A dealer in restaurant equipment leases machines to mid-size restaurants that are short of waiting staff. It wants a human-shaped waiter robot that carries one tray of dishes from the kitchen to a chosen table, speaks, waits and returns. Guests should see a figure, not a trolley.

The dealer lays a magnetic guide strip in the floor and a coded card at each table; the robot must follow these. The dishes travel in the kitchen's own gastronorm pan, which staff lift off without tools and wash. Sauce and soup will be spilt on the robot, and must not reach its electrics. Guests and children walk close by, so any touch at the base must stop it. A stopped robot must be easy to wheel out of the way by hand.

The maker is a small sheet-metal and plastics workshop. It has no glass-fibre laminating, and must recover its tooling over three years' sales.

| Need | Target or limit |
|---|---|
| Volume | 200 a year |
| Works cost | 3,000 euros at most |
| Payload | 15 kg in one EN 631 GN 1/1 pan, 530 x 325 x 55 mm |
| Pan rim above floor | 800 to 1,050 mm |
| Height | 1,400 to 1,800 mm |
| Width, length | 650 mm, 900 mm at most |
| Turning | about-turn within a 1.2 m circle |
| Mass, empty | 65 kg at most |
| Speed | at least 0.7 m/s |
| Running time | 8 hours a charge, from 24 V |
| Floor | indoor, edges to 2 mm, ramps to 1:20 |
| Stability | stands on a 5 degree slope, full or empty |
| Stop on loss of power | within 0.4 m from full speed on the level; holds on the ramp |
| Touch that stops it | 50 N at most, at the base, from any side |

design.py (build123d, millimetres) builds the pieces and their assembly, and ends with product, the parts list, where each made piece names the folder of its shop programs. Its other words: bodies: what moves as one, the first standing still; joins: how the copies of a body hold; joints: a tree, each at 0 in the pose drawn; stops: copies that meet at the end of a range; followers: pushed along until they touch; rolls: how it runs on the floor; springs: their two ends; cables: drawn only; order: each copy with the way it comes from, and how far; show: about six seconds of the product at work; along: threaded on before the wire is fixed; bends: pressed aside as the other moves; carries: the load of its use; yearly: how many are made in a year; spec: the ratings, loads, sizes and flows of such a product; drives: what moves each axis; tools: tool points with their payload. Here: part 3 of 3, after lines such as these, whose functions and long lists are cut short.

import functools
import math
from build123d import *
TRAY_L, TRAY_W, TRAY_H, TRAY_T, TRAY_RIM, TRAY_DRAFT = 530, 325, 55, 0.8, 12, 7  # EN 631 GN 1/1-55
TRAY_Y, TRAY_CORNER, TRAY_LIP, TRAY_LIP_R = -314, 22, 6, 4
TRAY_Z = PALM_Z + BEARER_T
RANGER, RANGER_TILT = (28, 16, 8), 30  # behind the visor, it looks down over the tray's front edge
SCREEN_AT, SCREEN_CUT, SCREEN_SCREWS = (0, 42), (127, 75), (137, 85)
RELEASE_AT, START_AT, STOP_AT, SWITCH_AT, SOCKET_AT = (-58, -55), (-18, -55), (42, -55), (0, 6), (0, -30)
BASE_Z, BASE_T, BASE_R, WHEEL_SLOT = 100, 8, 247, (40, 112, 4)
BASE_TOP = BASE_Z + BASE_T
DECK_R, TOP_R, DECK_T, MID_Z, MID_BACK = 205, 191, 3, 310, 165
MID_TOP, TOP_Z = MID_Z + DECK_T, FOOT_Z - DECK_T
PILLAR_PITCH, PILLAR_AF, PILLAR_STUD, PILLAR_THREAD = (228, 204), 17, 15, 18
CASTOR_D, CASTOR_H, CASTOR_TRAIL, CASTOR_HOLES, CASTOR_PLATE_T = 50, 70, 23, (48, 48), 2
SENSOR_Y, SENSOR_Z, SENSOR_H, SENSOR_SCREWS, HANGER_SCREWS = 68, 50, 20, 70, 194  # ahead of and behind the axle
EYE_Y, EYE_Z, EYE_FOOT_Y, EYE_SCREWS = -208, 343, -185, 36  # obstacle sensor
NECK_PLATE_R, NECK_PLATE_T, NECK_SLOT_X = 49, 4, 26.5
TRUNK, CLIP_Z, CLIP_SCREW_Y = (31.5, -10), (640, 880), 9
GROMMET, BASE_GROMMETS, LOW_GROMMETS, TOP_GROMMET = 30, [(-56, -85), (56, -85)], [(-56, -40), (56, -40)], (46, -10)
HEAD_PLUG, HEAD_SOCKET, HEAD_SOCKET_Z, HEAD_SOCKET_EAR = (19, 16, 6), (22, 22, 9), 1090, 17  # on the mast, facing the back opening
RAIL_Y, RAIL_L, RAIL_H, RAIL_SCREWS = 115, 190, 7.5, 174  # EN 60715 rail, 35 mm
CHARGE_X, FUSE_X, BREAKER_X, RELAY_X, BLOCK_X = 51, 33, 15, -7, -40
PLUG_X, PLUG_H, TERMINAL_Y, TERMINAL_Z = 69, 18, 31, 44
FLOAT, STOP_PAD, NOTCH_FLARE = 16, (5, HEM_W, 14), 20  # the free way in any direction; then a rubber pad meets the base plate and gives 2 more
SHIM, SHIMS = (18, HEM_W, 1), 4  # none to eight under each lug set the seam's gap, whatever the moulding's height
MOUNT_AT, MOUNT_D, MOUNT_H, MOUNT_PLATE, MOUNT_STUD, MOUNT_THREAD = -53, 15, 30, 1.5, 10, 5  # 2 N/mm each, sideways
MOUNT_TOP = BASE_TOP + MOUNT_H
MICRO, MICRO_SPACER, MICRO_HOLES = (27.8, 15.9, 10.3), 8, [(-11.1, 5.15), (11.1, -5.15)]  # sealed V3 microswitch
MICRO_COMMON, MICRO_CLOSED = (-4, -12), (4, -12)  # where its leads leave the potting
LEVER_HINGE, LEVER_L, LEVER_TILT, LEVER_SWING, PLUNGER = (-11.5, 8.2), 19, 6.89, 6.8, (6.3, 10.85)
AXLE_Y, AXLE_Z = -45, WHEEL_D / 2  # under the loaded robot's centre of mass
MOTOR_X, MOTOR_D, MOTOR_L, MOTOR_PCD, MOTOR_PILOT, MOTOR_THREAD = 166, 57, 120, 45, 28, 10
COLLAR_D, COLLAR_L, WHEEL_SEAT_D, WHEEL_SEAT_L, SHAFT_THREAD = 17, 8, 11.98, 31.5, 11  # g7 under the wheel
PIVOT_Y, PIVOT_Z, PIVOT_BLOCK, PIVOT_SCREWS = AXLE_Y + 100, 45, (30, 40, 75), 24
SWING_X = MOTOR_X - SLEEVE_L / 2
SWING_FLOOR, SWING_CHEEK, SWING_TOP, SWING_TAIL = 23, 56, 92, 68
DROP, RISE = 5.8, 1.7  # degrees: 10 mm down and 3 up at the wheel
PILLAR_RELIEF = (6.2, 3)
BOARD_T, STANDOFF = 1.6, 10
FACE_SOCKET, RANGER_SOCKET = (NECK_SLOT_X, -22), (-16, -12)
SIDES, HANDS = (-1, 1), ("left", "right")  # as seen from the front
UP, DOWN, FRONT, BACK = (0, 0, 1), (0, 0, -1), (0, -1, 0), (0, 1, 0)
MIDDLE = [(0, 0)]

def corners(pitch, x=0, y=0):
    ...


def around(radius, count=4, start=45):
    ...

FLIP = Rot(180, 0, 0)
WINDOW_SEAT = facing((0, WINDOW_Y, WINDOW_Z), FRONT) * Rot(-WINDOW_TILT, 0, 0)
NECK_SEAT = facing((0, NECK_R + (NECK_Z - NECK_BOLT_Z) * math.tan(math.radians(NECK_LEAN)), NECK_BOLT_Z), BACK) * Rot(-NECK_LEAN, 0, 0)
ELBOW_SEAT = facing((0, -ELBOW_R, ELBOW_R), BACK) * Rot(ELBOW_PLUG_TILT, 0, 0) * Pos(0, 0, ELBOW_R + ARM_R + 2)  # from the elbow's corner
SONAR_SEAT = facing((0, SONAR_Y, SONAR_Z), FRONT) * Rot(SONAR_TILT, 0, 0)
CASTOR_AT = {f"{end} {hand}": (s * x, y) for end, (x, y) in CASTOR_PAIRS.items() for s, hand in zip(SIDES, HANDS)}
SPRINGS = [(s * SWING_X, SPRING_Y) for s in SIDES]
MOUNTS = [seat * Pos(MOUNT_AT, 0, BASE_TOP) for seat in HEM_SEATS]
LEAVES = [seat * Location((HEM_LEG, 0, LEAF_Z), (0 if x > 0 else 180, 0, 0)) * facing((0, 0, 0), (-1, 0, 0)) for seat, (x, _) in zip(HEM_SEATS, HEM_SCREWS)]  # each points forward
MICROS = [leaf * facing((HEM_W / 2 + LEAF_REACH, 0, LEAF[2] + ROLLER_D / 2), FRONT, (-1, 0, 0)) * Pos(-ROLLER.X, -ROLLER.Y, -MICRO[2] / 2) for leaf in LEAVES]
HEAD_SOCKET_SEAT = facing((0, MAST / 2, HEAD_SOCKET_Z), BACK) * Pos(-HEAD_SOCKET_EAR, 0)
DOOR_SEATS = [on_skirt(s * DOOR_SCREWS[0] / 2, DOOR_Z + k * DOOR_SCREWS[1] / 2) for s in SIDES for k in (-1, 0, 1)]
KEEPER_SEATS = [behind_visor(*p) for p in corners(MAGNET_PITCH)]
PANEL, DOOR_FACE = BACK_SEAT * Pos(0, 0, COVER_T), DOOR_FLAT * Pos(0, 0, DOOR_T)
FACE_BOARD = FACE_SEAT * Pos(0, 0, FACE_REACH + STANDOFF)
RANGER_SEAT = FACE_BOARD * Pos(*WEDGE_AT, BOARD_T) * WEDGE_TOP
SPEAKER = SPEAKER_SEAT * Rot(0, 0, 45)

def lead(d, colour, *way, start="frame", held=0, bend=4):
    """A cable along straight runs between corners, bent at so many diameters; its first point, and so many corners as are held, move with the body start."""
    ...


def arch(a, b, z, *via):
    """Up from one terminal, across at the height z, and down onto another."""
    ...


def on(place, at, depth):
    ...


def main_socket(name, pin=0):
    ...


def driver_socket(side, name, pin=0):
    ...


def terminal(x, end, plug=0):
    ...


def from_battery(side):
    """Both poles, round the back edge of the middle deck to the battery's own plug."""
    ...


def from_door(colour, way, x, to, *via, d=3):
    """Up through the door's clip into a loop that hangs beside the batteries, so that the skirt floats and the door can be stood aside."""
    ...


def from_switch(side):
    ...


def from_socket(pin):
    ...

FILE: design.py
def up_the_mast(name, turn, z):
    """From the main board through the top deck and the mast's clips, at its own place in the bundle."""
    (u, v), = MIDDLE if turn is None else around(5.5, 1, turn)
    grommet, clip = (TOP_GROMMET[0] + u, TOP_GROMMET[1] + v), (TRUNK[0] + u, TRUNK[1] + v)
    return [*arch(main_socket(name), (*grommet, 520), z), (*clip, 600)]


def to_panel(name, turn, z, at, depth, bow):
    """With a bow of slack, so that the back cover comes away."""
    way, (x, y, height) = up_the_mast(name, turn, z), on(PANEL, at, depth)
    return [*way, (*way[-1][:2], 910), (way[-1][0] + 65, bow, 960), (x, bow, 1005), (x, bow, height), (x, y, height)]


def from_motor(side, d, x, *way):
    return lead(d, "black", (side * x, AXLE_Y - 20, AXLE_Z + 20), (side * x, AXLE_Y - 36, AXLE_Z + 36), (side * x, AXLE_Y - 36, 150), *way, start=f"{HANDS[side > 0]} arm")


def bumper_loop():
    """The four switches in series: the closed contacts are linked along each side, the rear commons across, and the front commons go to the main board."""
    closed, common = ([[on(place, (x, y - run), MICRO[2] / 2) for run in (0, 12)] for place in MICROS] for x, y in (MICRO_CLOSED, MICRO_COMMON))
    closed, common = ([[*way, (*way[-1][:2], z)] for way in ways] for ways, z in ((closed, 146), (common, 138)))
    ways = [[*closed[0], (-88, -110, 146), (-100, -60, 146), *closed[1][::-1]], [*closed[2], (88, -110, 146), (100, -60, 146), *closed[3][::-1]], common[1] + common[3][::-1],
            [*common[0], (30, -110, 160), *arch((56, -49, 270), main_socket("bumper", -1.25), 364)], [*common[2], (72, -110, 170), *arch((65, -41, 270), main_socket("bumper", 1.25), 357)]]
    return [lead(2, "red", *way, bend=3) for way in ways]


def harness():
    speaker, sonar, face = up_the_mast("speaker", 210, 424), up_the_mast("sonar", 270, 440), up_the_mast("face", 330, 446)
    tag, eyes, echo, bridge = on(SPEAKER, (0, -36), -22.5), on(FACE_BOARD, FACE_SOCKET, -1), on(SONAR_SEAT, (0, 0), -60), RAIL_Y + 55
    return [
        *from_battery(-1), *from_battery(1),
        lead(4, "black", *arch(terminal(-PLUG_X - 4, -1), terminal(PLUG_X + 4, -1), 417)),
        lead(4, "red", *arch(terminal(PLUG_X - 4, -1), terminal(FUSE_X + 4, 1), 390)),
        lead(4, "black", *arch(terminal(4 - PLUG_X, -1), terminal(BLOCK_X - 16, 1), 390)),
        lead(3, "red", *arch(terminal(FUSE_X - 4, -1), terminal(BREAKER_X - 4, -1), 378), bend=3),
        lead(3, "red", *arch(terminal(FUSE_X + 4, -1), terminal(CHARGE_X + 4, -1), 378), bend=3),
        from_door("red", from_switch(-1), 112, terminal(BREAKER_X + 4, 1)),
        from_door("red", from_switch(1), -112, terminal(BLOCK_X + 8, 1)),
        from_door("red", from_socket(1), 119, terminal(CHARGE_X + 4, 1)),
        from_door("black", from_socket(2), -119, terminal(BLOCK_X - 8, 1)),
        from_door("blue", from_socket(0), 126, main_socket("charger"), (142, 105), d=2),
        lead(2, "red", *arch(terminal(BREAKER_X - 4, 1), main_socket("standby"), 397)),
        lead(3, "red", *arch(terminal(BLOCK_X + 16, 1), terminal(RELAY_X + 8, 1), 378, (BLOCK_X + 16, bridge), (RELAY_X + 8, bridge)), bend=3),
        *[lead(3, "red", *arch(terminal(RELAY_X - 4 - s * 4, -1), driver_socket(s, "power", -2), 399 - 3 * s, (-60, 56 + 6 * s))) for s in SIDES],
        *[lead(3, "black", *arch(terminal(BLOCK_X - 12 - s * 4, -1), driver_socket(s, "power", 2), 385 - 3 * s, (-72, 52 + 8 * s))) for s in SIDES],
        *[lead(2, colour, *arch(terminal(BLOCK_X + 4 - s * 4, -1), main_socket("power", 2 * s), 387 + 2 * s, (BLOCK_X + 4 - s * 4, 50), (40, 50))) for s, colour in zip(SIDES, ("red", "black"))],
        *[lead(2, colour, *arch(terminal(RELAY_X - 4 + s * 4, 1), main_socket("relay", 1.25 * s), 408 - 2 * s)) for s, colour in zip(SIDES, ("red", "black"))],
        from_motor(-1, 6, 60, (-80, -100, 205), *arch((-60, -45, 270), driver_socket(-1, "motor"), 360)),
        from_motor(1, 6, 60, (40, -30, 180), (-50, -10, 220), *arch((-59, -35, 265), driver_socket(1, "motor"), 368)),
        from_motor(-1, 3, 50, (-50, -36, 270), (-50, -36, 369), (30, -30, 369), (*main_socket("left brake")[:2], 369), main_socket("left brake")),
        from_motor(1, 3, 50, (50, -36, 270), (50, -36, 360), (*main_socket("right brake")[:2], 360), main_socket("right brake")),
        *[lead(4, "grey", *arch(main_socket(f"{name} driver"), driver_socket(s, "signal"), 376)) for s, name in zip(SIDES, HANDS)],
        lead(3, "grey", *[(x, AXLE_Y + y, z) for x, y, z in ((10, 15 - SENSOR_Y, 40), (10, -36, 40), (51, -44, 40), (51, -44, 150))],
             *arch((51, -44, 270), main_socket("strip"), 342, (52, -80)), bend=3),
        lead(3, "grey", *[(x, AXLE_Y + y, z) for x, y, z in ((50, SENSOR_Y, 40), (66, SENSOR_Y, 40), (66, 38, 40), (66, 38, 130))],
             (76, -35, 190), *arch((60, -44, 270), main_socket("reader"), 350)),
        *bumper_loop(),
        lead(3, "grey", (32, EYE_Y - 12, EYE_Z), (60, EYE_Y - 12, EYE_Z), (140, -135, EYE_Z + 12), (*main_socket("obstacle")[:2], EYE_Z + 12), main_socket("obstacle")),
        lead(4, "grey", *to_panel("stop", 150, 429, STOP_AT, -47, 35)),
        lead(4, "grey", *to_panel("start", None, 452, START_AT, -37, 28)),
        lead(4, "grey", *to_panel("release", 30, 458, RELEASE_AT, -37, 20)),
        lead(4, "grey", *to_panel("screen", 90, 435, SCREEN_AT, -20, 62)),
        lead(4, "grey", *speaker, (*speaker[-1][:2], 900), (24, -40, 915), (tag[0], -50, 930), (tag[0], -50, tag[2]), tag),
        lead(4, "grey", *sonar, (*sonar[-1][:2], 720), (24, -45, 760), (*echo[:2], 795), echo, on(SONAR_SEAT, (0, 0), -24)),
        lead(4, "grey", *face, (*face[-1][:2], 990), (36, 24.5, 1035), *[on(HEAD_SOCKET_SEAT, (0, -y), HEAD_SOCKET[2] / 2) for y in (26, HEAD_SOCKET[1] / 2)]),
        # The head's own lead, with a loop that lets the face board be plugged in front of its opening
        lead(4, "grey", *[on(HEAD_SOCKET_SEAT, (0, y), HEAD_SOCKET[2] / 2) for y in ((HEAD_SOCKET[1] + HEAD_PLUG[1]) / 2, 40)], (36, 55, 1165), (34, 40, 1215),
             (NECK_SLOT_X, 0, 1270), (NECK_SLOT_X, 0, 1345), (50, 60, 1385), (95, 20, 1410), (NECK_SLOT_X, -50, 1385), (NECK_SLOT_X, -50, eyes[2]), eyes),
        lead(2, "grey", *[on(RANGER_SEAT, (-10, -y), RANGER[2] / 2) for y in (RANGER[1] / 2, 12)], *[on(FACE_BOARD, RANGER_SOCKET, z) for z in (14, BOARD_T + 1)], bend=3),
    ]


# ================================================================ the product
def copies(name, *numbers):
    return [f"{name}-{k}" for k in numbers]


def run(name, first, last):
    return copies(name, *range(first, last + 1))


def put(what, way=None, travel=30):
    return {"put": [what] if isinstance(what, str) else what, **({"from": list(way), "travel": travel} if way else {})}


def group(name, steps, way, travel):
    return [{"group": name, "steps": steps}, put(f"@{name}", way, travel)]


def outward(place):
    return [round(v, 5) for v in Plane(place).z_dir]


def made(name, material, finish, **more):
    return {name: {"folder": name.lower().replace(" ", "_"), "material": material, "finish": finish, **more}}


def unit(name, material, finish, grams, **more):
    return {"bought": name, "material": material, "finish": finish, "grams": grams, **more}


def tapped(d, pitch, spots, start, end, male=False):
    return [{"male": male, "d": d, "pitch": pitch, "from": [*p, start], "to": [*p, end]} for p in spots]


def drive_steps(k, side):
    out, inward = (side, 0, 0), (-side, 0, 0)
    return group(f"drive {k}", [
        put(f"{HANDS[side > 0].title()} swing arm-1"), put([f"Gearmotor-{k}", f"Gearmotor shaft-{k}"], inward, 90), put(run("Motor screw", 4 * k - 3, 4 * k), out, 50),
        put(f"Key-{k}", UP, 10), put([f"Wheel hub-{k}", f"Tyre-{k}"], out, 40), put(f"Wheel washer-{k}", out), put(f"Wheel screw-{k}", out),
        *group(f"pivot {k}", [put(f"Pivot block-{k}"), put(f"Pivot bush-{2 * k - 1}", inward), put(f"Pivot bush-{2 * k}", out), put(f"Pivot sleeve-{k}", inward, 40)], UP, 70),
        put(f"Pivot bolt-{k}", inward, 65), put(f"Pivot nut-{k}", out),
        put(f"Spring guide-{k}", UP, 70), put(f"Guide screw-{k}", UP, 70), put(f"Spring-{k}", UP, 70)], DOWN, 130)


def bumper_steps(k, leaf):
    inward = outward(leaf)
    return [put([f"Mount foot-{k}", f"Mount rubber-{k}", f"Mount head-{k}"], UP), put([f"Bumper switch-{k}", f"Bumper switch lever-{k}"], UP),
            *group(f"hem bracket {k}", [put(f"Hem bracket-{k}"), put([f"Stop pad-{k}", f"Striker leaf-{k}"], inward, 10), put(run("Leaf screw", 2 * k - 1, 2 * k), inward, 50)], UP, 110)]


def battery_steps(k):
    return [{"group": f"battery {k}", "steps": [put(f"Battery-{k}"), put(run("Pole boot", 2 * k - 1, 2 * k), UP)]},
            {"put": [f"@battery {k}"], "path": [[0, 0, 18], [0, 230, 0]]}]


def clamp_steps(k, side):
    return [{"group": f"clamp {k}", "steps": [put(f"Battery clamp-{k}"), put(f"Battery pad-{k}", DOWN), put(f"Battery pad-{k + 2}", (-side, 0, 0))]},
            {"put": [f"@clamp {k}"], "path": [[side * 4, 0, 4], [0, 180, 0]]}]

def arm_steps(k, side):
    out = (side, 0, 0)
    return group(f"arm {k}", [
        put(f"Arm core-{k}"), put(f"Shoulder plate-{k}", (-side, 0, 0), 150), put(f"Elbow block-{k}", DOWN), put(f"Arm-{k}", DOWN, 320), put(f"Tray rod-{k}", BACK, 400),
        put(f"Rod screw-{k}", DOWN, 50), put(f"Arm screw-{k}", UP), put(f"Elbow plug-{k}", outward(ELBOW_SEAT)), put(f"Shoulder cap-{k}", out, 110)], out, 150)


STEEL, SHEET_ALLOY, ALLOY, TURNING = "mild steel S235", "aluminium 5052-H32", "aluminium 6061-T6", "free-cutting steel 11SMnPb30"
SPRING_STRIP = "stainless spring steel 301"
WHITE, GREEN = "#eef0f0 paint", "#2c9a3c paint"
GEARMOTOR = "brushless planetary gear motor 57 mm, 24 V 40 W, 25:1, 120 rpm, 2.6 N m, 400 N radial, Hall encoder, spring-applied brake"
CASTOR = "swivel castor, top plate 60 x 60, 50 x 20 rubber, 40 kg"
DRIVE_WHEEL = "drive wheel 125 x 32, polyurethane on aluminium, bore 12 with keyway"
MOUNT = "rubber buffer mount 15 x 30 M4, stud 10 mm and tapped hole"
MICROSWITCH = "sealed lever microswitch V3, IP67, potted leads, short roller lever, 0.5 N, 5 A 250 V"
BATTERY_PLUG = "rail plug-in terminal with its coded, latching plug, 2 poles, 32 A"
STOP = "emergency stop button 22 mm, 40 mm head, twist release, 2 NC"
START = "panel push button 22 mm, momentary, flush, 5 A, lit 12 V"
RELEASE = "panel push button 22 mm, momentary, flush, 1 NO and 1 NC, 5 A"
SOCKET = "GX aviation connector, 16 mm panel socket, 3 female contacts, 125 V, 7 A"
HEAD_CONNECTOR = "wire-to-wire connector with mounting ear, 7 poles, keyed and latching, 3 A"
LOUDSPEAKER = "full-range loudspeaker 102 x 102 x 37, 8 ohm, 15 W"
SWITCHGEAR = ("Battery socket-1", "Distribution block-1", "Drive relay-1", "Breaker-1", "Fuse holder-1", "Charge fuse-1", "Battery socket-2")

product = {
    "name": "Restaurant waiter robot",
    "yearly": 200,
    "pieces": {
        **made("Skirt", "PA6", GREEN), **made("Torso", "PA6", WHITE), **made("Head", "PA6", WHITE), **made("Arm", "PA6", WHITE),
        **made("Shoulder cap", "ABS", GREEN), **made("Ear cap", "ABS", GREEN), **made("Visor", "acrylic", "#101214 plastic"),
        **made("Speaker ring", "PA12", "black plastic"), **made("Speaker grille", "steel DC01", "#454545 paint"), **made("Sensor window", "acrylic", "#101214 plastic"),
        **made("Tray bearer", SHEET_ALLOY, "aluminium"), **made("Back cover", SHEET_ALLOY, WHITE), **made("Service door", "ABS", GREEN),
        **made("Base plate", STEEL, "zinc steel"), **made("Middle deck", SHEET_ALLOY, "aluminium"), **made("Top deck", SHEET_ALLOY, "aluminium"),
        "Lower pillar": {"folder": "lower_pillar", "material": TURNING, "finish": "zinc steel",
                         "threads": tapped(8, 1.25, MIDDLE, 0, PILLAR_THREAD) + tapped(8, 1.25, MIDDLE, MID_Z - BASE_TOP, MID_Z - BASE_TOP - PILLAR_THREAD)},
        "Upper pillar": {"folder": "upper_pillar", "material": TURNING, "finish": "zinc steel",
                         "threads": tapped(8, 1.25, MIDDLE, -PILLAR_STUD, -PILLAR_RELIEF[1], True) + tapped(8, 1.25, MIDDLE, TOP_Z - MID_TOP, TOP_Z - MID_TOP - PILLAR_THREAD)},
        **made("Battery tray", STEEL, "zinc steel"), **made("Battery clamp", STEEL, "zinc steel"), **made("Sensor hanger", SHEET_ALLOY, "aluminium"),
        **made("Hem bracket", STEEL, "zinc steel"), **made("Obstacle bracket", SHEET_ALLOY, "aluminium"), **made("Mast bracket", STEEL, "zinc steel"),
        **made("Face bracket", SHEET_ALLOY, "aluminium"), **made("Mast", ALLOY, "aluminium"), **made("Neck post", ALLOY, "aluminium"),
        **made("Neck plate", SHEET_ALLOY, "aluminium"), **made("Shoulder bar", ALLOY, "aluminium"), **made("Arm core", STEEL, "zinc steel"),
        **made("Shoulder plate", STEEL, "zinc steel"), **made("Elbow block", STEEL, "zinc steel"), **made("Tray rod", ALLOY, "aluminium"),
        **made("Left swing arm", STEEL, "zinc steel"), **made("Right swing arm", STEEL, "zinc steel"), **made("Pivot block", ALLOY, "aluminium"),
        **made("Pivot sleeve", "stainless steel 303", "stainless steel"), **made("Spring guide", "acetal (POM)", "white plastic"),
        **made("Spring", "spring steel", "blackened steel"), **made("Striker leaf", SPRING_STRIP, "stainless steel", flexible=True),
        **made("Hem shim", SHEET_ALLOY, "aluminium"), **made("Seam ring", "PA6", "white plastic"), **made("Sensor wedge", "PA12", "black plastic"),
        **made("Main board", "FR4", "green"), **made("Driver board", "FR4", "green"), **made("Face board", "FR4", "black"),
        "Tray": unit("gastronorm pan EN 631 GN 1/1-55, stainless", "stainless steel 304", "stainless steel", 1500),
        "Gearmotor": unit(GEARMOTOR, "steel and aluminium", "black paint", 1400, threads=tapped(5, 0.8, around(MOTOR_PCD / 2), 0, -MOTOR_THREAD)),
        "Gearmotor shaft": unit(GEARMOTOR, "steel C45", "steel", 67, threads=tapped(5, 0.8, MIDDLE, COLLAR_L + WHEEL_SEAT_L, COLLAR_L + WHEEL_SEAT_L - SHAFT_THREAD)),
        "Wheel hub": unit(DRIVE_WHEEL, "aluminium", "aluminium", 310),
        "Tyre": unit(DRIVE_WHEEL, "polyurethane", "dark grey plastic", 135),
        "Castor plate": unit(CASTOR, "zinc steel", "zinc steel", 86),
        "Castor fork": unit(CASTOR, "zinc steel", "zinc steel", 93),
        "Castor wheel": unit(CASTOR, "rubber", "grey", 33),
        "Castor spacer": unit("aluminium round spacer M6 x 30, plain, outside 12", "aluminium", "aluminium", 6.56),
        "Pivot bush": unit("flanged sintered bush 12 x 18 x 12, flange 24 x 3", "sintered bronze", "bronze", 15),
        "Key": unit("parallel key DIN6885 A 4 x 4 x 20, steel C45", "steel C45", "bright steel", 2.4),
        "Wheel washer": unit("penny washer M5 x 20", "zinc steel", "zinc steel", 3.4),
        "Buffer": {"bought": "FOOT 16x6"},
        "Battery": unit("sealed lead-acid battery 12 V 22 Ah, 181 x 77 x 167", "lead in ABS", "dark grey plastic", 6200),
        "Battery pad": unit("self-adhesive foam pad 50 x 16 x 6", "foam", "black rubber", 0.7),
        "Pole boot": unit("push-on rubber boot for an M5 battery pole", "rubber", "black rubber", 1.3, flexible=True),
        "Stop pad": unit("self-adhesive rubber pad 30 x 14 x 5", "rubber", "black rubber", 2.5),
        "Switch spacer": unit("aluminium round spacer M3 x 8, plain, outside 6", "aluminium", "aluminium", 0.44),
        "Visor magnet": {"bought": "MAGNET 10x3"},
        "Visor keeper": unit("self-adhesive steel disc 9 x 0.5", "zinc steel", "blackened steel", 0.25),
        "Strip sensor": unit("magnetic guide sensor, 16 Hall elements, 12 V 0.6 W", "aluminium", "black paint", 180, threads=tapped(4, 0.7, corners((SENSOR_SCREWS, 0))[::2], 0, -8)),
        "Card reader": unit("RFID floor card reader 125 kHz, 12 V 1 W", "ABS", "black plastic", 120, threads=tapped(4, 0.7, corners((SENSOR_SCREWS, 0))[::2], 0, -8)),
        "Obstacle sensor": unit("infrared obstacle sensor, two zones to 3 m, 12 V 1 W", "ABS", "black plastic", 70, threads=tapped(4, 0.7, corners((EYE_SCREWS, 0))[::2], 0, -8)),
        "Ultrasonic sensor": unit("ultrasonic distance sensor 22 mm, 30 degree beam, 0.3 to 3 m, pulse-width output, 12 V 0.3 W", "ABS", "#eef0f0 plastic", 14),
        "Range sensor": unit("infrared time-of-flight sensor, 8 x 8 zones over 45 x 45 degrees, to 3 m, serial output, 12 V 0.5 W", "ABS", "black plastic", 5),
        "Head socket": unit(HEAD_CONNECTOR, "PA6", "black plastic", 4),
        "Head plug": unit(HEAD_CONNECTOR, "PA6", "black plastic", 2),
        "Mount foot": unit(MOUNT, "zinc steel", "zinc steel", 3, threads=tapped(4, 0.7, MIDDLE, 0, -MOUNT_STUD, True)),
        "Mount rubber": unit(MOUNT, "rubber, 55 shore a", "black rubber", 5.4, flexible=True),
        "Mount head": unit(MOUNT, "zinc steel", "zinc steel", 2.7, threads=tapped(4, 0.7, MIDDLE, MOUNT_H, MOUNT_H - MOUNT_THREAD)),
        "Bumper switch": unit(MICROSWITCH, "pbt", "black plastic", 6.1),
        "Bumper switch lever": unit(MICROSWITCH, "stainless steel 304", "stainless steel", 1),
        "Battery socket": unit(BATTERY_PLUG, "PA6", "grey plastic", 40),
        "Battery plug": unit(BATTERY_PLUG, "PA6", "grey plastic", 10),
        "Rail": unit(f"DIN rail 35 x 7.5, {RAIL_L} long", "zinc steel", "zinc steel", 68),
        "Fuse holder": unit("rail fuse holder 10 x 38 with 15 A fuse", "PA6", "white plastic", 60),
        "Charge fuse": unit("rail fuse holder with 5 A fuse", "PA6", "white plastic", 55),
        "Breaker": unit("miniature circuit breaker, 1 pole, 10 A, 60 V DC", "PA6", "white plastic", 105),
        "Drive relay": unit("rail power relay 25 A, coil 24 V 2 W", "PA6", "light grey plastic", 125),
        "Distribution block": unit("rail distribution terminal block, 2 poles, 32 A", "PA6", "grey plastic", 100),
        "Main switch": unit("round rocker switch, hole 23, on-off, 16 A 250 V", "PA6", "black plastic", 8.5),
        "Charge socket": unit(SOCKET, "zinc alloy, nickel plated", "nickel", 9.6, threads=tapped(16, 1, MIDDLE, 0, 11.5, True)),
        "Charge socket insert": unit(SOCKET, "phenolic", "black plastic", 1.2),
        "Charge socket pins": unit(SOCKET, "brass, silver plated", "brass", 0.91),
        "Charge socket nut": unit(SOCKET, "brass, nickel plated", "nickel", 1.4, threads=tapped(16, 1, MIDDLE, 2, 4)),
        "Touch screen": unit("serial touch screen 5 inch in its bezel, 12 V 3 W", "ABS and glass", "black plastic", 240, threads=tapped(3, 0.5, corners(SCREEN_SCREWS), 0, 5.5)),
        "Start button body": unit(START, "stainless steel 304", "stainless steel", 28.8, threads=tapped(22, 1, MIDDLE, 0, -16, True)),
        "Start button": unit(START, "stainless steel 304", "stainless steel", 4.8),
        "Start button nut": unit(START, "nickel brass", "nickel", 5, threads=tapped(22, 1, MIDDLE, -2, -5)),
        "Release button body": unit(RELEASE, "stainless steel 304", "stainless steel", 28.8, threads=tapped(22, 1, MIDDLE, 0, -16, True)),
        "Release button": unit(RELEASE, "PA6", "yellow plastic", 1),
        "Release button nut": unit(RELEASE, "nickel brass", "nickel", 5, threads=tapped(22, 1, MIDDLE, -2, -5)),
        "Emergency stop body": unit(STOP, "PA6", "black plastic", 14, threads=tapped(22, 1.5, MIDDLE, -13, -0.5, True)),
        "Emergency stop head": unit(STOP, "PA6", "red plastic", 14),
        "Emergency stop nut": unit(STOP, "PA6", "grey plastic", 4, threads=tapped(22, 1.5, MIDDLE, -8, -2)),
        "Emergency stop contacts": unit(STOP, "PA6", "grey plastic", 28),
        "Speaker": unit(LOUDSPEAKER, "zinc steel", "zinc steel", 167),
        "Speaker magnet": unit(LOUDSPEAKER, "hard ferrite", "black ferrite", 99),
        "Speaker terminals": unit(LOUDSPEAKER, "tinned brass on fibre board", "tin", 0.52),
        "Speaker cone": unit(LOUDSPEAKER, "paper", "black paper", 5.2, flexible=True),
        "Grommet": unit("rubber grommet for a 30 mm hole, 30 x 24, 3 mm panel", "rubber", "black rubber", 3.5, flexible=True),
        "Base grommet": unit("rubber grommet for a 30 mm hole, 30 x 24, 8 mm panel", "rubber", "black rubber", 5, flexible=True),
        "Cable clip": unit("nylon P-clip for a 20 mm bundle", "PA6", "black plastic", 2),
        "Door clip": unit("self-adhesive stand-off cable clip for a 13 mm bundle", "PA6", "white plastic", 1.6),
        "Elbow plug": unit("snap-in hole plug 30 mm, for a 4 mm wall", "PA6", "#eef0f0 plastic", 1.8, flexible=True),
        "Neck plug": unit("snap-in hole plug 16 mm, for a 5 mm wall", "PA6", "#eef0f0 plastic", 0.7, flexible=True),
        **{name: {"bought": size} for size, names in {
            "ISO7380 M3x6": ["Board screw", "Screen screw", "Face screw", "Leaf screw"], "ISO4762 M3x25": ["Switch screw"],
            "ISO7380 M4x8": ["Sensor screw", "Deck screw", "Clip screw", "Cover screw", "Head screw", "Mount screw"],
            "ISO7380 M5x8": ["Bracket screw"], "ISO7380 M5x10": ["Wheel screw"], "ISO7380 M5x12": ["Motor screw", "Clamp screw"], "ISO7380 M5x16": ["Hem screw"],
            "ISO4762 M5x8": ["Seam screw", "Torso screw"], "ISO4762 M5x14": ["Rod screw"], "ISO4762 M5x30": ["Guide screw"],
            "ISO4762 M6x12": ["Neck bolt"], "ISO4762 M6x20": ["Block screw"], "ISO4762 M6x30": ["Arm bolt"], "ISO10642 M6x50": ["Castor bolt"],
            "ISO4762 M8x16": ["Pillar screw"], "ISO4762 M8x20": ["Foot bolt"], "ISO4762 M8x60": ["Pivot bolt", "Mast bolt"], "ISO4017 M8x40": ["Shoulder bolt"],
            "ISO7040 M6": ["Castor nut"], "ISO7040 M8": ["Lock nut", "Pivot nut"], "ISO7089 M8": ["Washer"], "STANDOFF M3x10": ["Standoff"],
            "CLINCH M4": ["Deck nut"], "CLINCH M5": ["Seam nut"], "CLINCH M6": ["Neck nut"],
            "INSERT M3x4": ["Wedge insert"], "INSERT M4x5": ["Shell insert"], "INSERT M4x4": ["Head insert"], "INSERT M5x5": ["Hem insert", "Torso insert"]}.items() for name in names},
        **{name: {"bought": size, "material": "stainless steel 304", "finish": "stainless steel"}
           for name, size in {"Arm screw": "ISO7380 M5x16", "Bearer screw": "ISO10642 M4x20", "Speaker screw": "ISO7380 M4x20"}.items()},
    },
    "bodies": {
        "frame": ["Base plate-1"],
        **{f"{name} arm": [f"{name.title()} swing arm-1", *[f"{piece}-{k}" for piece in ("Gearmotor", "Pivot sleeve", "Pivot bolt", "Pivot nut", "Spring guide", "Guide screw")],
                           *run("Motor screw", 4 * k - 3, 4 * k)] for k, name in enumerate(HANDS, 1)},
        **{f"{name} wheel": [f"{piece}-{k}" for piece in ("Gearmotor shaft", "Key", "Wheel hub", "Tyre", "Wheel washer", "Wheel screw")] for k, name in enumerate(HANDS, 1)},
        **{f"{name} castor {part}": [f"Castor {part}-{k}"] for k, name in enumerate(CASTOR_AT, 1) for part in ("fork", "wheel")},
        "skirt": [*[f"{piece}-1" for piece in ("Skirt", "Sensor window", "Service door", "Main switch", "Charge socket", "Charge socket insert", "Charge socket pins", "Charge socket nut", "Door clip")],
                  *[copy for piece in ("Hem bracket", "Hem insert", "Hem screw", "Mount head", "Mount screw", "Stop pad", "Striker leaf") for copy in run(piece, 1, 4)],
                  *run("Hem shim", 1, 4 * SHIMS), *run("Leaf screw", 1, 8), *run("Shell insert", 1, 6), *run("Cover screw", 1, 6)],
        **{f"switch lever {k}": [f"Bumper switch lever-{k}"] for k in range(1, 5)},
        "stop button": ["Emergency stop head-1"],
        "start button": ["Start button-1"],
        "release button": ["Release button-1"],
    },
    "joins": [
        *[[f"Pivot bush-{n}", f"Pivot block-{(n + 1) // 2}", "press"] for n in range(1, 5)],
        *[[name, "Base plate-1", "glue"] for name in run("Buffer", 1, 2)],
        *[["Tray-1", name, "rests"] for name in run("Tray bearer", 1, 2)],
        *[[f"Battery pad-{n}", f"Battery clamp-{k}", "glue"] for k in (1, 2) for n in (k, k + 2)],
        *[[f"Pole boot-{n}", f"Battery-{(n + 1) // 2}", "press"] for n in range(1, 5)],
        *[[f"Stop pad-{k}", f"Hem bracket-{k}", "glue"] for k in range(1, 5)],
        *[[name, "Middle deck-1", "press"] for name in run("Standoff", 1, 14) + run("Deck nut", 1, 4)],
        *[[name, "Top deck-1", "press"] for name in run("Seam nut", 1, 6)],
        ["Neck nut-1", "Neck post-1", "press"],
        *[[name, "Face bracket-1", "press"] for name in run("Standoff", 15, 18)],
        *[[name, "Skirt-1", "press"] for name in run("Shell insert", 1, 6) + run("Hem insert", 1, 4)],
        *[[name, "Torso-1", "press"] for name in run("Shell insert", 7, 14)],
        *[[name, "Seam ring-1", "press"] for name in run("Torso insert", 1, 2)],
        *[[name, "Sensor wedge-1", "press"] for name in run("Wedge insert", 1, 2)],
        *[[name, "Head-1", "press"] for name in run("Head insert", 1, 4)],
        *[[name, "Rail-1", "snap"] for name in SWITCHGEAR],
        *[[f"{name}-{k}", f"Arm core-{k}", "weld"] for k in (1, 2) for name in ("Shoulder plate", "Elbow block")],  # MIG fillets, in a jig; the plate on its outer side only
        ["Neck plate-1", "Neck post-1", "weld"],  # TIG fillet, on the upper side
        ["Seam ring-1", "Torso-1", "weld"],  # hot gas and nylon rod, from below, in a jig that sets its height from the trimmed edge
        ["Range sensor-1", "Sensor wedge-1", "glue"],
        *[[f"Shoulder cap-{k}", f"Shoulder plate-{k}", "glue"] for k in (1, 2)],
        *[[f"Elbow plug-{k}", f"Arm-{k}", "snap"] for k in (1, 2)],
        *[[name, "Head-1", "glue"] for name in run("Ear cap", 1, 2) + run("Visor magnet", 1, 4)],
        *[join for k in range(1, 5) for join in ([f"Visor keeper-{k}", "Visor-1", "glue"], [f"Visor keeper-{k}", f"Visor magnet-{k}", "magnet"])],  # a suction cup pulls it off
        ["Sensor window-1", "Skirt-1", "glue"], ["Ultrasonic sensor-1", "Torso-1", "glue"], ["Speaker grille-1", "Speaker ring-1", "glue"],
        ["Neck plug-1", "Torso-1", "snap"], ["Main switch-1", "Service door-1", "snap"], ["Door clip-1", "Service door-1", "glue"],
        ["Charge socket insert-1", "Charge socket-1", "crimp"],
    ],
    "joints": [
        *[joint for s, name in zip(SIDES, HANDS) for joint in (
            {"name": f"{name} suspension", "type": "hinge", "on": "frame", "moves": f"{name} arm", "at": [s * SWING_X, PIVOT_Y, PIVOT_Z], "axis": [-1, 0, 0], "range": [-DROP, RISE]},  # the drop is for dips in the floor
            {"name": f"{name} wheel", "type": "hinge", "on": f"{name} arm", "moves": f"{name} wheel", "at": [s * MOTOR_X, AXLE_Y, AXLE_Z], "axis": [1, 0, 0]})],
        *[joint for name, (x, y) in CASTOR_AT.items() for joint in (
            {"name": f"{name} swivel", "type": "hinge", "on": "frame", "moves": f"{name} castor fork", "at": [x, y, CASTOR_H - 8], "axis": UP},
            {"name": f"{name} castor", "type": "hinge", "on": f"{name} castor fork", "moves": f"{name} castor wheel", "at": [x, y + CASTOR_TRAIL, CASTOR_D / 2], "axis": [1, 0, 0]})],
        {"name": "bumper", "type": "slide", "on": "frame", "moves": "skirt", "at": [0, 0, MOUNT_TOP], "axis": BACK, "range": [-FLOAT, FLOAT]},
        *[{"name": f"bumper switch {k}", "type": "hinge", "on": "frame", "moves": f"switch lever {k}", "at": on(place, LEVER_HINGE, MICRO[2] / 2), "axis": outward(place * FLIP), "range": [0, LEVER_SWING]}
          for k, place in enumerate(MICROS, 1)],
        {"name": "emergency stop", "type": "slide", "on": "frame", "moves": "stop button", "at": on(PANEL, STOP_AT, 10), "axis": FRONT, "range": [0, 5]},
        {"name": "start", "type": "slide", "on": "frame", "moves": "start button", "at": on(PANEL, START_AT, 2), "axis": FRONT, "range": [0, 3]},
        {"name": "brake release", "type": "slide", "on": "frame", "moves": "release button", "at": on(PANEL, RELEASE_AT, 2), "axis": FRONT, "range": [0, 3]},
    ],
    "stops": [
        *[stop for k, name in enumerate(HANDS, 1) for stop in (
            {"joint": f"{name} suspension", "at": -DROP, "between": [f"{name.title()} swing arm-1", f"Pivot block-{k}"]},
            {"joint": f"{name} suspension", "at": RISE, "between": [f"Gearmotor-{k}", f"Buffer-{k}"]})],
        *[{"joint": "bumper", "at": -s * FLOAT, "between": [f"Stop pad-{k}", "Base plate-1"]} for k, s in enumerate(SIDES, 1)]],
    "followers": [{"joint": f"bumper switch {k}", "between": [f"Bumper switch lever-{k}", f"Striker leaf-{k}"], "toward": -1} for k in range(1, 5)],
    "bends": [[f"Striker leaf-{k}", f"{piece}-{k}"] for k in range(1, 5) for piece in ("Bumper switch lever", "Bumper switch")],
    "springs": [
        *[{"copy": f"Spring-{k}", "from": [f"{HANDS[p[0] > 0]} arm", [*p, SWING_FLOOR]], "to": ["frame", [*p, BASE_Z]]} for k, p in enumerate(SPRINGS, 1)],
        *[{"copy": f"Mount rubber-{k}", "from": ["frame", on(place, (0, 0), MOUNT_PLATE)], "to": ["skirt", on(place, (0, 0), MOUNT_H - MOUNT_PLATE)]} for k, place in enumerate(MOUNTS, 1)]],
    # Without current each brake holds 2 N m at its wheel (3 W lifts it); the drivers' electric brake is held to 1.9 N m, and the two never act together.
    # Loaded, the robot stops from 0.785 m/s within 0.3 m, at 1.1 m/s2, down to a friction of 0.2. Floor cards slow it to 0.5 m/s on slopes, where it stops within 0.25 m.
    "drives": [{"joint": f"{name} wheel", "by": [f"Gearmotor-{k}", f"Gearmotor shaft-{k}"], "rated": 2.6, "peak": 5, "speed": 720, "brake": True} for k, name in enumerate(HANDS, 1)],
    "rolls": {"along": FRONT, "wheels": [["left wheel", "Tyre-1"], ["right wheel", "Tyre-2"], *[[f"{name} castor", f"Castor wheel-{k}"] for k, name in enumerate(CASTOR_AT, 1)]]},
    "tools": [{"on": "Tray-1", "at": [0, TRAY_Y, TRAY_Z + TRAY_T], "payload_kg": 15}],
    # With 15 kg its four castors stay down while it brakes at up to 1.4 m/s2. Full or empty, it stays upright on a slope of 5 degrees; a steady push of 50 N at the shoulder overturns it from the worst side.
    # It is for smooth floors: edges up to 2 mm, slopes up to 1:20. All but the wheels stands 17 or more above the floor.
    "carries": [{"on": ["Tray-1"], "newtons": 150}],
    # 24 V, 22 Ah: two batteries, each on its own plug, in series on the rail; 15 A fuse, 10 A breaker, main switch, distribution block; 2.5 mm2 to the fuse, 1.5 mm2 on.
    # Charging, 4 A from an outside charger: socket, 5 A fuse, 15 A fuse, batteries. The charger's plug joins the third contact to minus, and a relay on the main board opens the stop circuit.
    # Gas and heat rise from the open hem and leave by the seam and the gaps at shoulders and neck.
    # 24 V drive rail, 4.4 A rated and 9 A peak: block, drive relay, both driver boards; each feeds its motor and reads its Hall sensors through one 8-core lead.
    # Stop circuit, 24 V 0.35 A: main board, the emergency stop's first contact, the four bumper switches, the release button, the charge relay (all normally closed), the coils of the drive relay
    # and of both brakes side by side, the stop's second contact, the controller's two MOSFETs. Any of them drops the drives and lets the brakes in; the controller keeps them so until start is pressed.
    # Brake release, 24 V 0.27 A: breaker, 1 A fuse on the main board, release button. While that is held the drives are off and both brakes lifted, even with the main switch off, the stop pressed
    # or the bumper pushed in, and 17 N wheels the robot away. Batteries too flat to drive still lift them; dead ones need the charger.
    # 12 V, 1.2 A, from the main board: strip sensor, card reader, obstacle sensor, ultrasonic sensor, touch screen, start button lamp and face board with range sensor, each on its own lead and socket.
    # The obstacle sensor watches the way at shin height, the ultrasonic one under the tray, the range sensor ahead of and above its rim. Within 1 m of anything the robot slows to 0.2 m/s,
    # from which it stops within the bumper's stroke, and at 0.3 m it halts; backward and on the spot it only creeps.
    # 5 V, 0.8 A, from the main board: voice module and speaker; driver logic and Hall sensors through the drivers' signal leads. 3.3 V, 0.1 A: controller and radio.
    # Grey leads have several cores. At the boards each lead ends in a keyed JST or Micro-Fit plug.
    "cables": harness(),
    # Screws in tapped metal take medium thread lock; the nuts lock by their nylon. The harness is laid before the skirt goes on, and each battery gets its leads on the bench.
    # The head has its own lead: it is plugged to the face board before that goes in, hangs down through the neck, and is plugged to the mast through the back opening.
    "order": [
        put("Base plate-1"), put(run("Buffer", 1, 2), DOWN), put(run("Base grommet", 1, 2), UP), put(run("Castor bolt", 1, 16), UP, 50), put(run("Castor spacer", 1, 16), DOWN, 45),
        *[put([f"Castor plate-{k}", f"Castor fork-{k}", f"Castor wheel-{k}"], DOWN) for k in range(1, 5)],
        *[{"put": [f"Castor nut-{n}" for k in range(first, 17, 4) for n in (k, k + 1)], "path": [[0, 0, -12], [s * 20, 0, 0], [0, 0, -70]]} for s, first in zip(SIDES, (1, 3))],
        put(run("Lower pillar", 1, 4), UP), put(run("Pillar screw", 1, 4), DOWN),
        put(run("Spring guide", 3, 4), DOWN), put(run("Guide screw", 3, 4), DOWN, 40), *drive_steps(1, -1), *drive_steps(2, 1), put(run("Block screw", 1, 4), UP),
        put(run("Switch spacer", 1, 8), UP), *[step for k, leaf in enumerate(LEAVES, 1) for step in bumper_steps(k, leaf)],
        put(run("Switch screw", 1, 8), UP), put(run("Mount screw", 1, 4), UP),
        *[step for k, name in ((1, "Strip sensor-1"), (2, "Card reader-1")) for step in group(f"floor sensor {k}", [
            put(f"Sensor hanger-{k}"), put(name, DOWN), put(copies("Sensor screw", k, k + 2), UP)], DOWN, 110)],
        put(run("Bracket screw", 1, 4), DOWN),
        *group("electronics deck", [
            put("Middle deck-1"), put(run("Standoff", 1, 14) + run("Deck nut", 1, 4), DOWN), put(run("Grommet", 1, 2), UP),
            put(run("Mast bracket", 1, 2), UP), put(run("Foot bolt", 1, 2), UP), put(run("Washer", 1, 2), DOWN), put(run("Lock nut", 1, 2), DOWN),
            put("Mast-1", UP, 60), put("Mast bolt-1", BACK, 70), put("Lock nut-5", FRONT),
            put(["Main board-1", "Driver board-1", "Driver board-2"], UP), put(run("Board screw", 1, 14), UP),
            *group("obstacle sensor", [put("Obstacle bracket-1"), put("Obstacle sensor-1", FRONT), put(run("Sensor screw", 5, 6), BACK)], UP, 30),
            put("Rail-1", UP), put(run("Deck screw", 1, 4), UP),
            *[put(name, UP) for name in SWITCHGEAR]], UP, 40),
        put(run("Upper pillar", 1, 4), UP),
        *group("top deck", [
            put("Top deck-1"), put(run("Seam nut", 1, 6), DOWN), put("Grommet-3", UP),
            put(run("Mast bracket", 3, 4), UP), put(run("Foot bolt", 3, 4), UP), put(run("Washer", 3, 4), DOWN), put(run("Lock nut", 3, 4), DOWN)], UP, 880),
        put(run("Pillar screw", 5, 8), UP), put("Mast bolt-2", BACK, 70), put("Lock nut-6", FRONT),
        put(run("Cable clip", 1, 2), (1, 0, 0)), put(run("Clip screw", 1, 2), (1, 0, 0)), put("Head socket-1", BACK), put("Clip screw-3", BACK),
        *[put(copies("Hem shim", *range(k + 1, 4 * SHIMS + 1, SHIMS)), UP, 10) for k in range(SHIMS)],
        *group("skirt", [
            put("Skirt-1"), *[put(f"Shell insert-{k}", outward(seat)) for k, seat in enumerate(DOOR_SEATS, 1)], put(run("Hem insert", 1, 4), DOWN),
            put("Sensor window-1", outward(WINDOW_SEAT))], UP, 1300),
        put(run("Hem screw", 1, 4), DOWN), put(run("Seam screw", 1, 6), UP),
        *group("torso", [
            put("Torso-1"), put("Seam ring-1", DOWN, 40), put(run("Shell insert", 7, 10), BACK), put(run("Shell insert", 11, 14), FRONT),
            put(run("Torso insert", 1, 2), DOWN), put("Ultrasonic sensor-1", outward(SONAR_SEAT)),
            put(["Speaker-1", "Speaker magnet-1", "Speaker cone-1", "Speaker terminals-1"], FRONT, 60),
            *group("grille", [put("Speaker ring-1"), put("Speaker grille-1", BACK)], FRONT, 30), put(run("Speaker screw", 1, 4), FRONT)], UP, 850),
        {"put": run("Torso screw", 1, 2), "path": [[0, 0, -90], [0, 120, 0]]},
        put("Shoulder bar-1", (1, 0, 0), 370), put("Shoulder bolt-1", BACK, 150),
        *arm_steps(1, -1), *arm_steps(2, 1), put(run("Arm bolt", 1, 4), BACK, 150),
        *group("head", [
            put("Neck post-1"), put("Neck plate-1", DOWN, 80), {"put": ["Neck nut-1"], "path": [[0, -5, 0], [0, 0, -60]]},
            *group("head shell", [put("Head-1"), put(run("Head insert", 1, 4), DOWN), *[put(f"Visor magnet-{k}", outward(seat)) for k, seat in enumerate(KEEPER_SEATS, 1)]], UP, 190),
            put(run("Head screw", 1, 4), DOWN),
            *group("face bracket", [put("Face bracket-1"), put(run("Standoff", 15, 18), BACK)], FRONT, 130), put(run("Face screw", 1, 2), FRONT, 140),
            *group("face", [put("Sensor wedge-1"), put(run("Wedge insert", 1, 2), BACK), put("Range sensor-1", outward(RANGER_SEAT)),
                            put("Face board-1", BACK), put(run("Board screw", 19, 20), BACK)], FRONT, 60),
            put(run("Board screw", 15, 18), FRONT, 60),
            *group("visor", [put("Visor-1"), *[put(f"Visor keeper-{k}", outward(seat * FLIP)) for k, seat in enumerate(KEEPER_SEATS, 1)]], FRONT, 80),
            put("Ear cap-1", (-1, 0, 0)), put("Ear cap-2", (1, 0, 0))], UP, 80),
        put("Neck bolt-1", BACK, 110), put("Neck plug-1", outward(NECK_SEAT)), {"put": ["Head plug-1"], "path": [[0, 0, 15], [0, 120, 0]]},
        put("Battery tray-1", BACK, 230), *battery_steps(1), *battery_steps(2), *clamp_steps(1, -1), *clamp_steps(2, 1),
        {"put": run("Clamp screw", 1, 4), "path": [[0, 0, 20], [0, 160, 0]]}, {"put": run("Battery plug", 1, 2), "path": [[0, 0, 10], [0, 160, 0]]},
        *group("door", [
            put("Service door-1"), put("Main switch-1", BACK, 40), put(["Charge socket-1", "Charge socket insert-1", "Charge socket pins-1"], FRONT),
            put("Charge socket nut-1", BACK), put("Door clip-1", FRONT)], BACK, 130),
        *[put(f"Cover screw-{k}", outward(seat)) for k, seat in enumerate(DOOR_SEATS, 1)],
        *group("back cover", [
            put("Back cover-1"), put("Touch screen-1", BACK), put(run("Screen screw", 1, 4), FRONT), put(["Start button body-1", "Start button-1"], BACK, 45), put("Start button nut-1", FRONT, 45),
            put(["Release button body-1", "Release button-1"], BACK, 45), put("Release button nut-1", FRONT, 45),
            put(["Emergency stop body-1", "Emergency stop head-1"], BACK), put("Emergency stop nut-1", FRONT), put("Emergency stop contacts-1", FRONT)], BACK, 80),
        put(run("Cover screw", 7, 10), BACK), put(run("Tray bearer", 1, 2), UP), put(run("Bearer screw", 1, 4), UP), put("Tray-1", UP, 70),
    ],
    "show": [
        {"move": {"start": 3}, "seconds": 0.3}, {"move": {"start": 0}, "seconds": 0.2}, {"move": {"roll": 900}, "seconds": 3.4}, {"light": True, "seconds": 0.8},
        {"move": {"roll": 750, **{f"{name} swivel": 180 for name in CASTOR_AT}}, "seconds": 1.5}],
    "spec": {"size": [579, 775, 1600], "grams": 52000, "volts": 24, "watts": 50, "run_hours": 8},
}
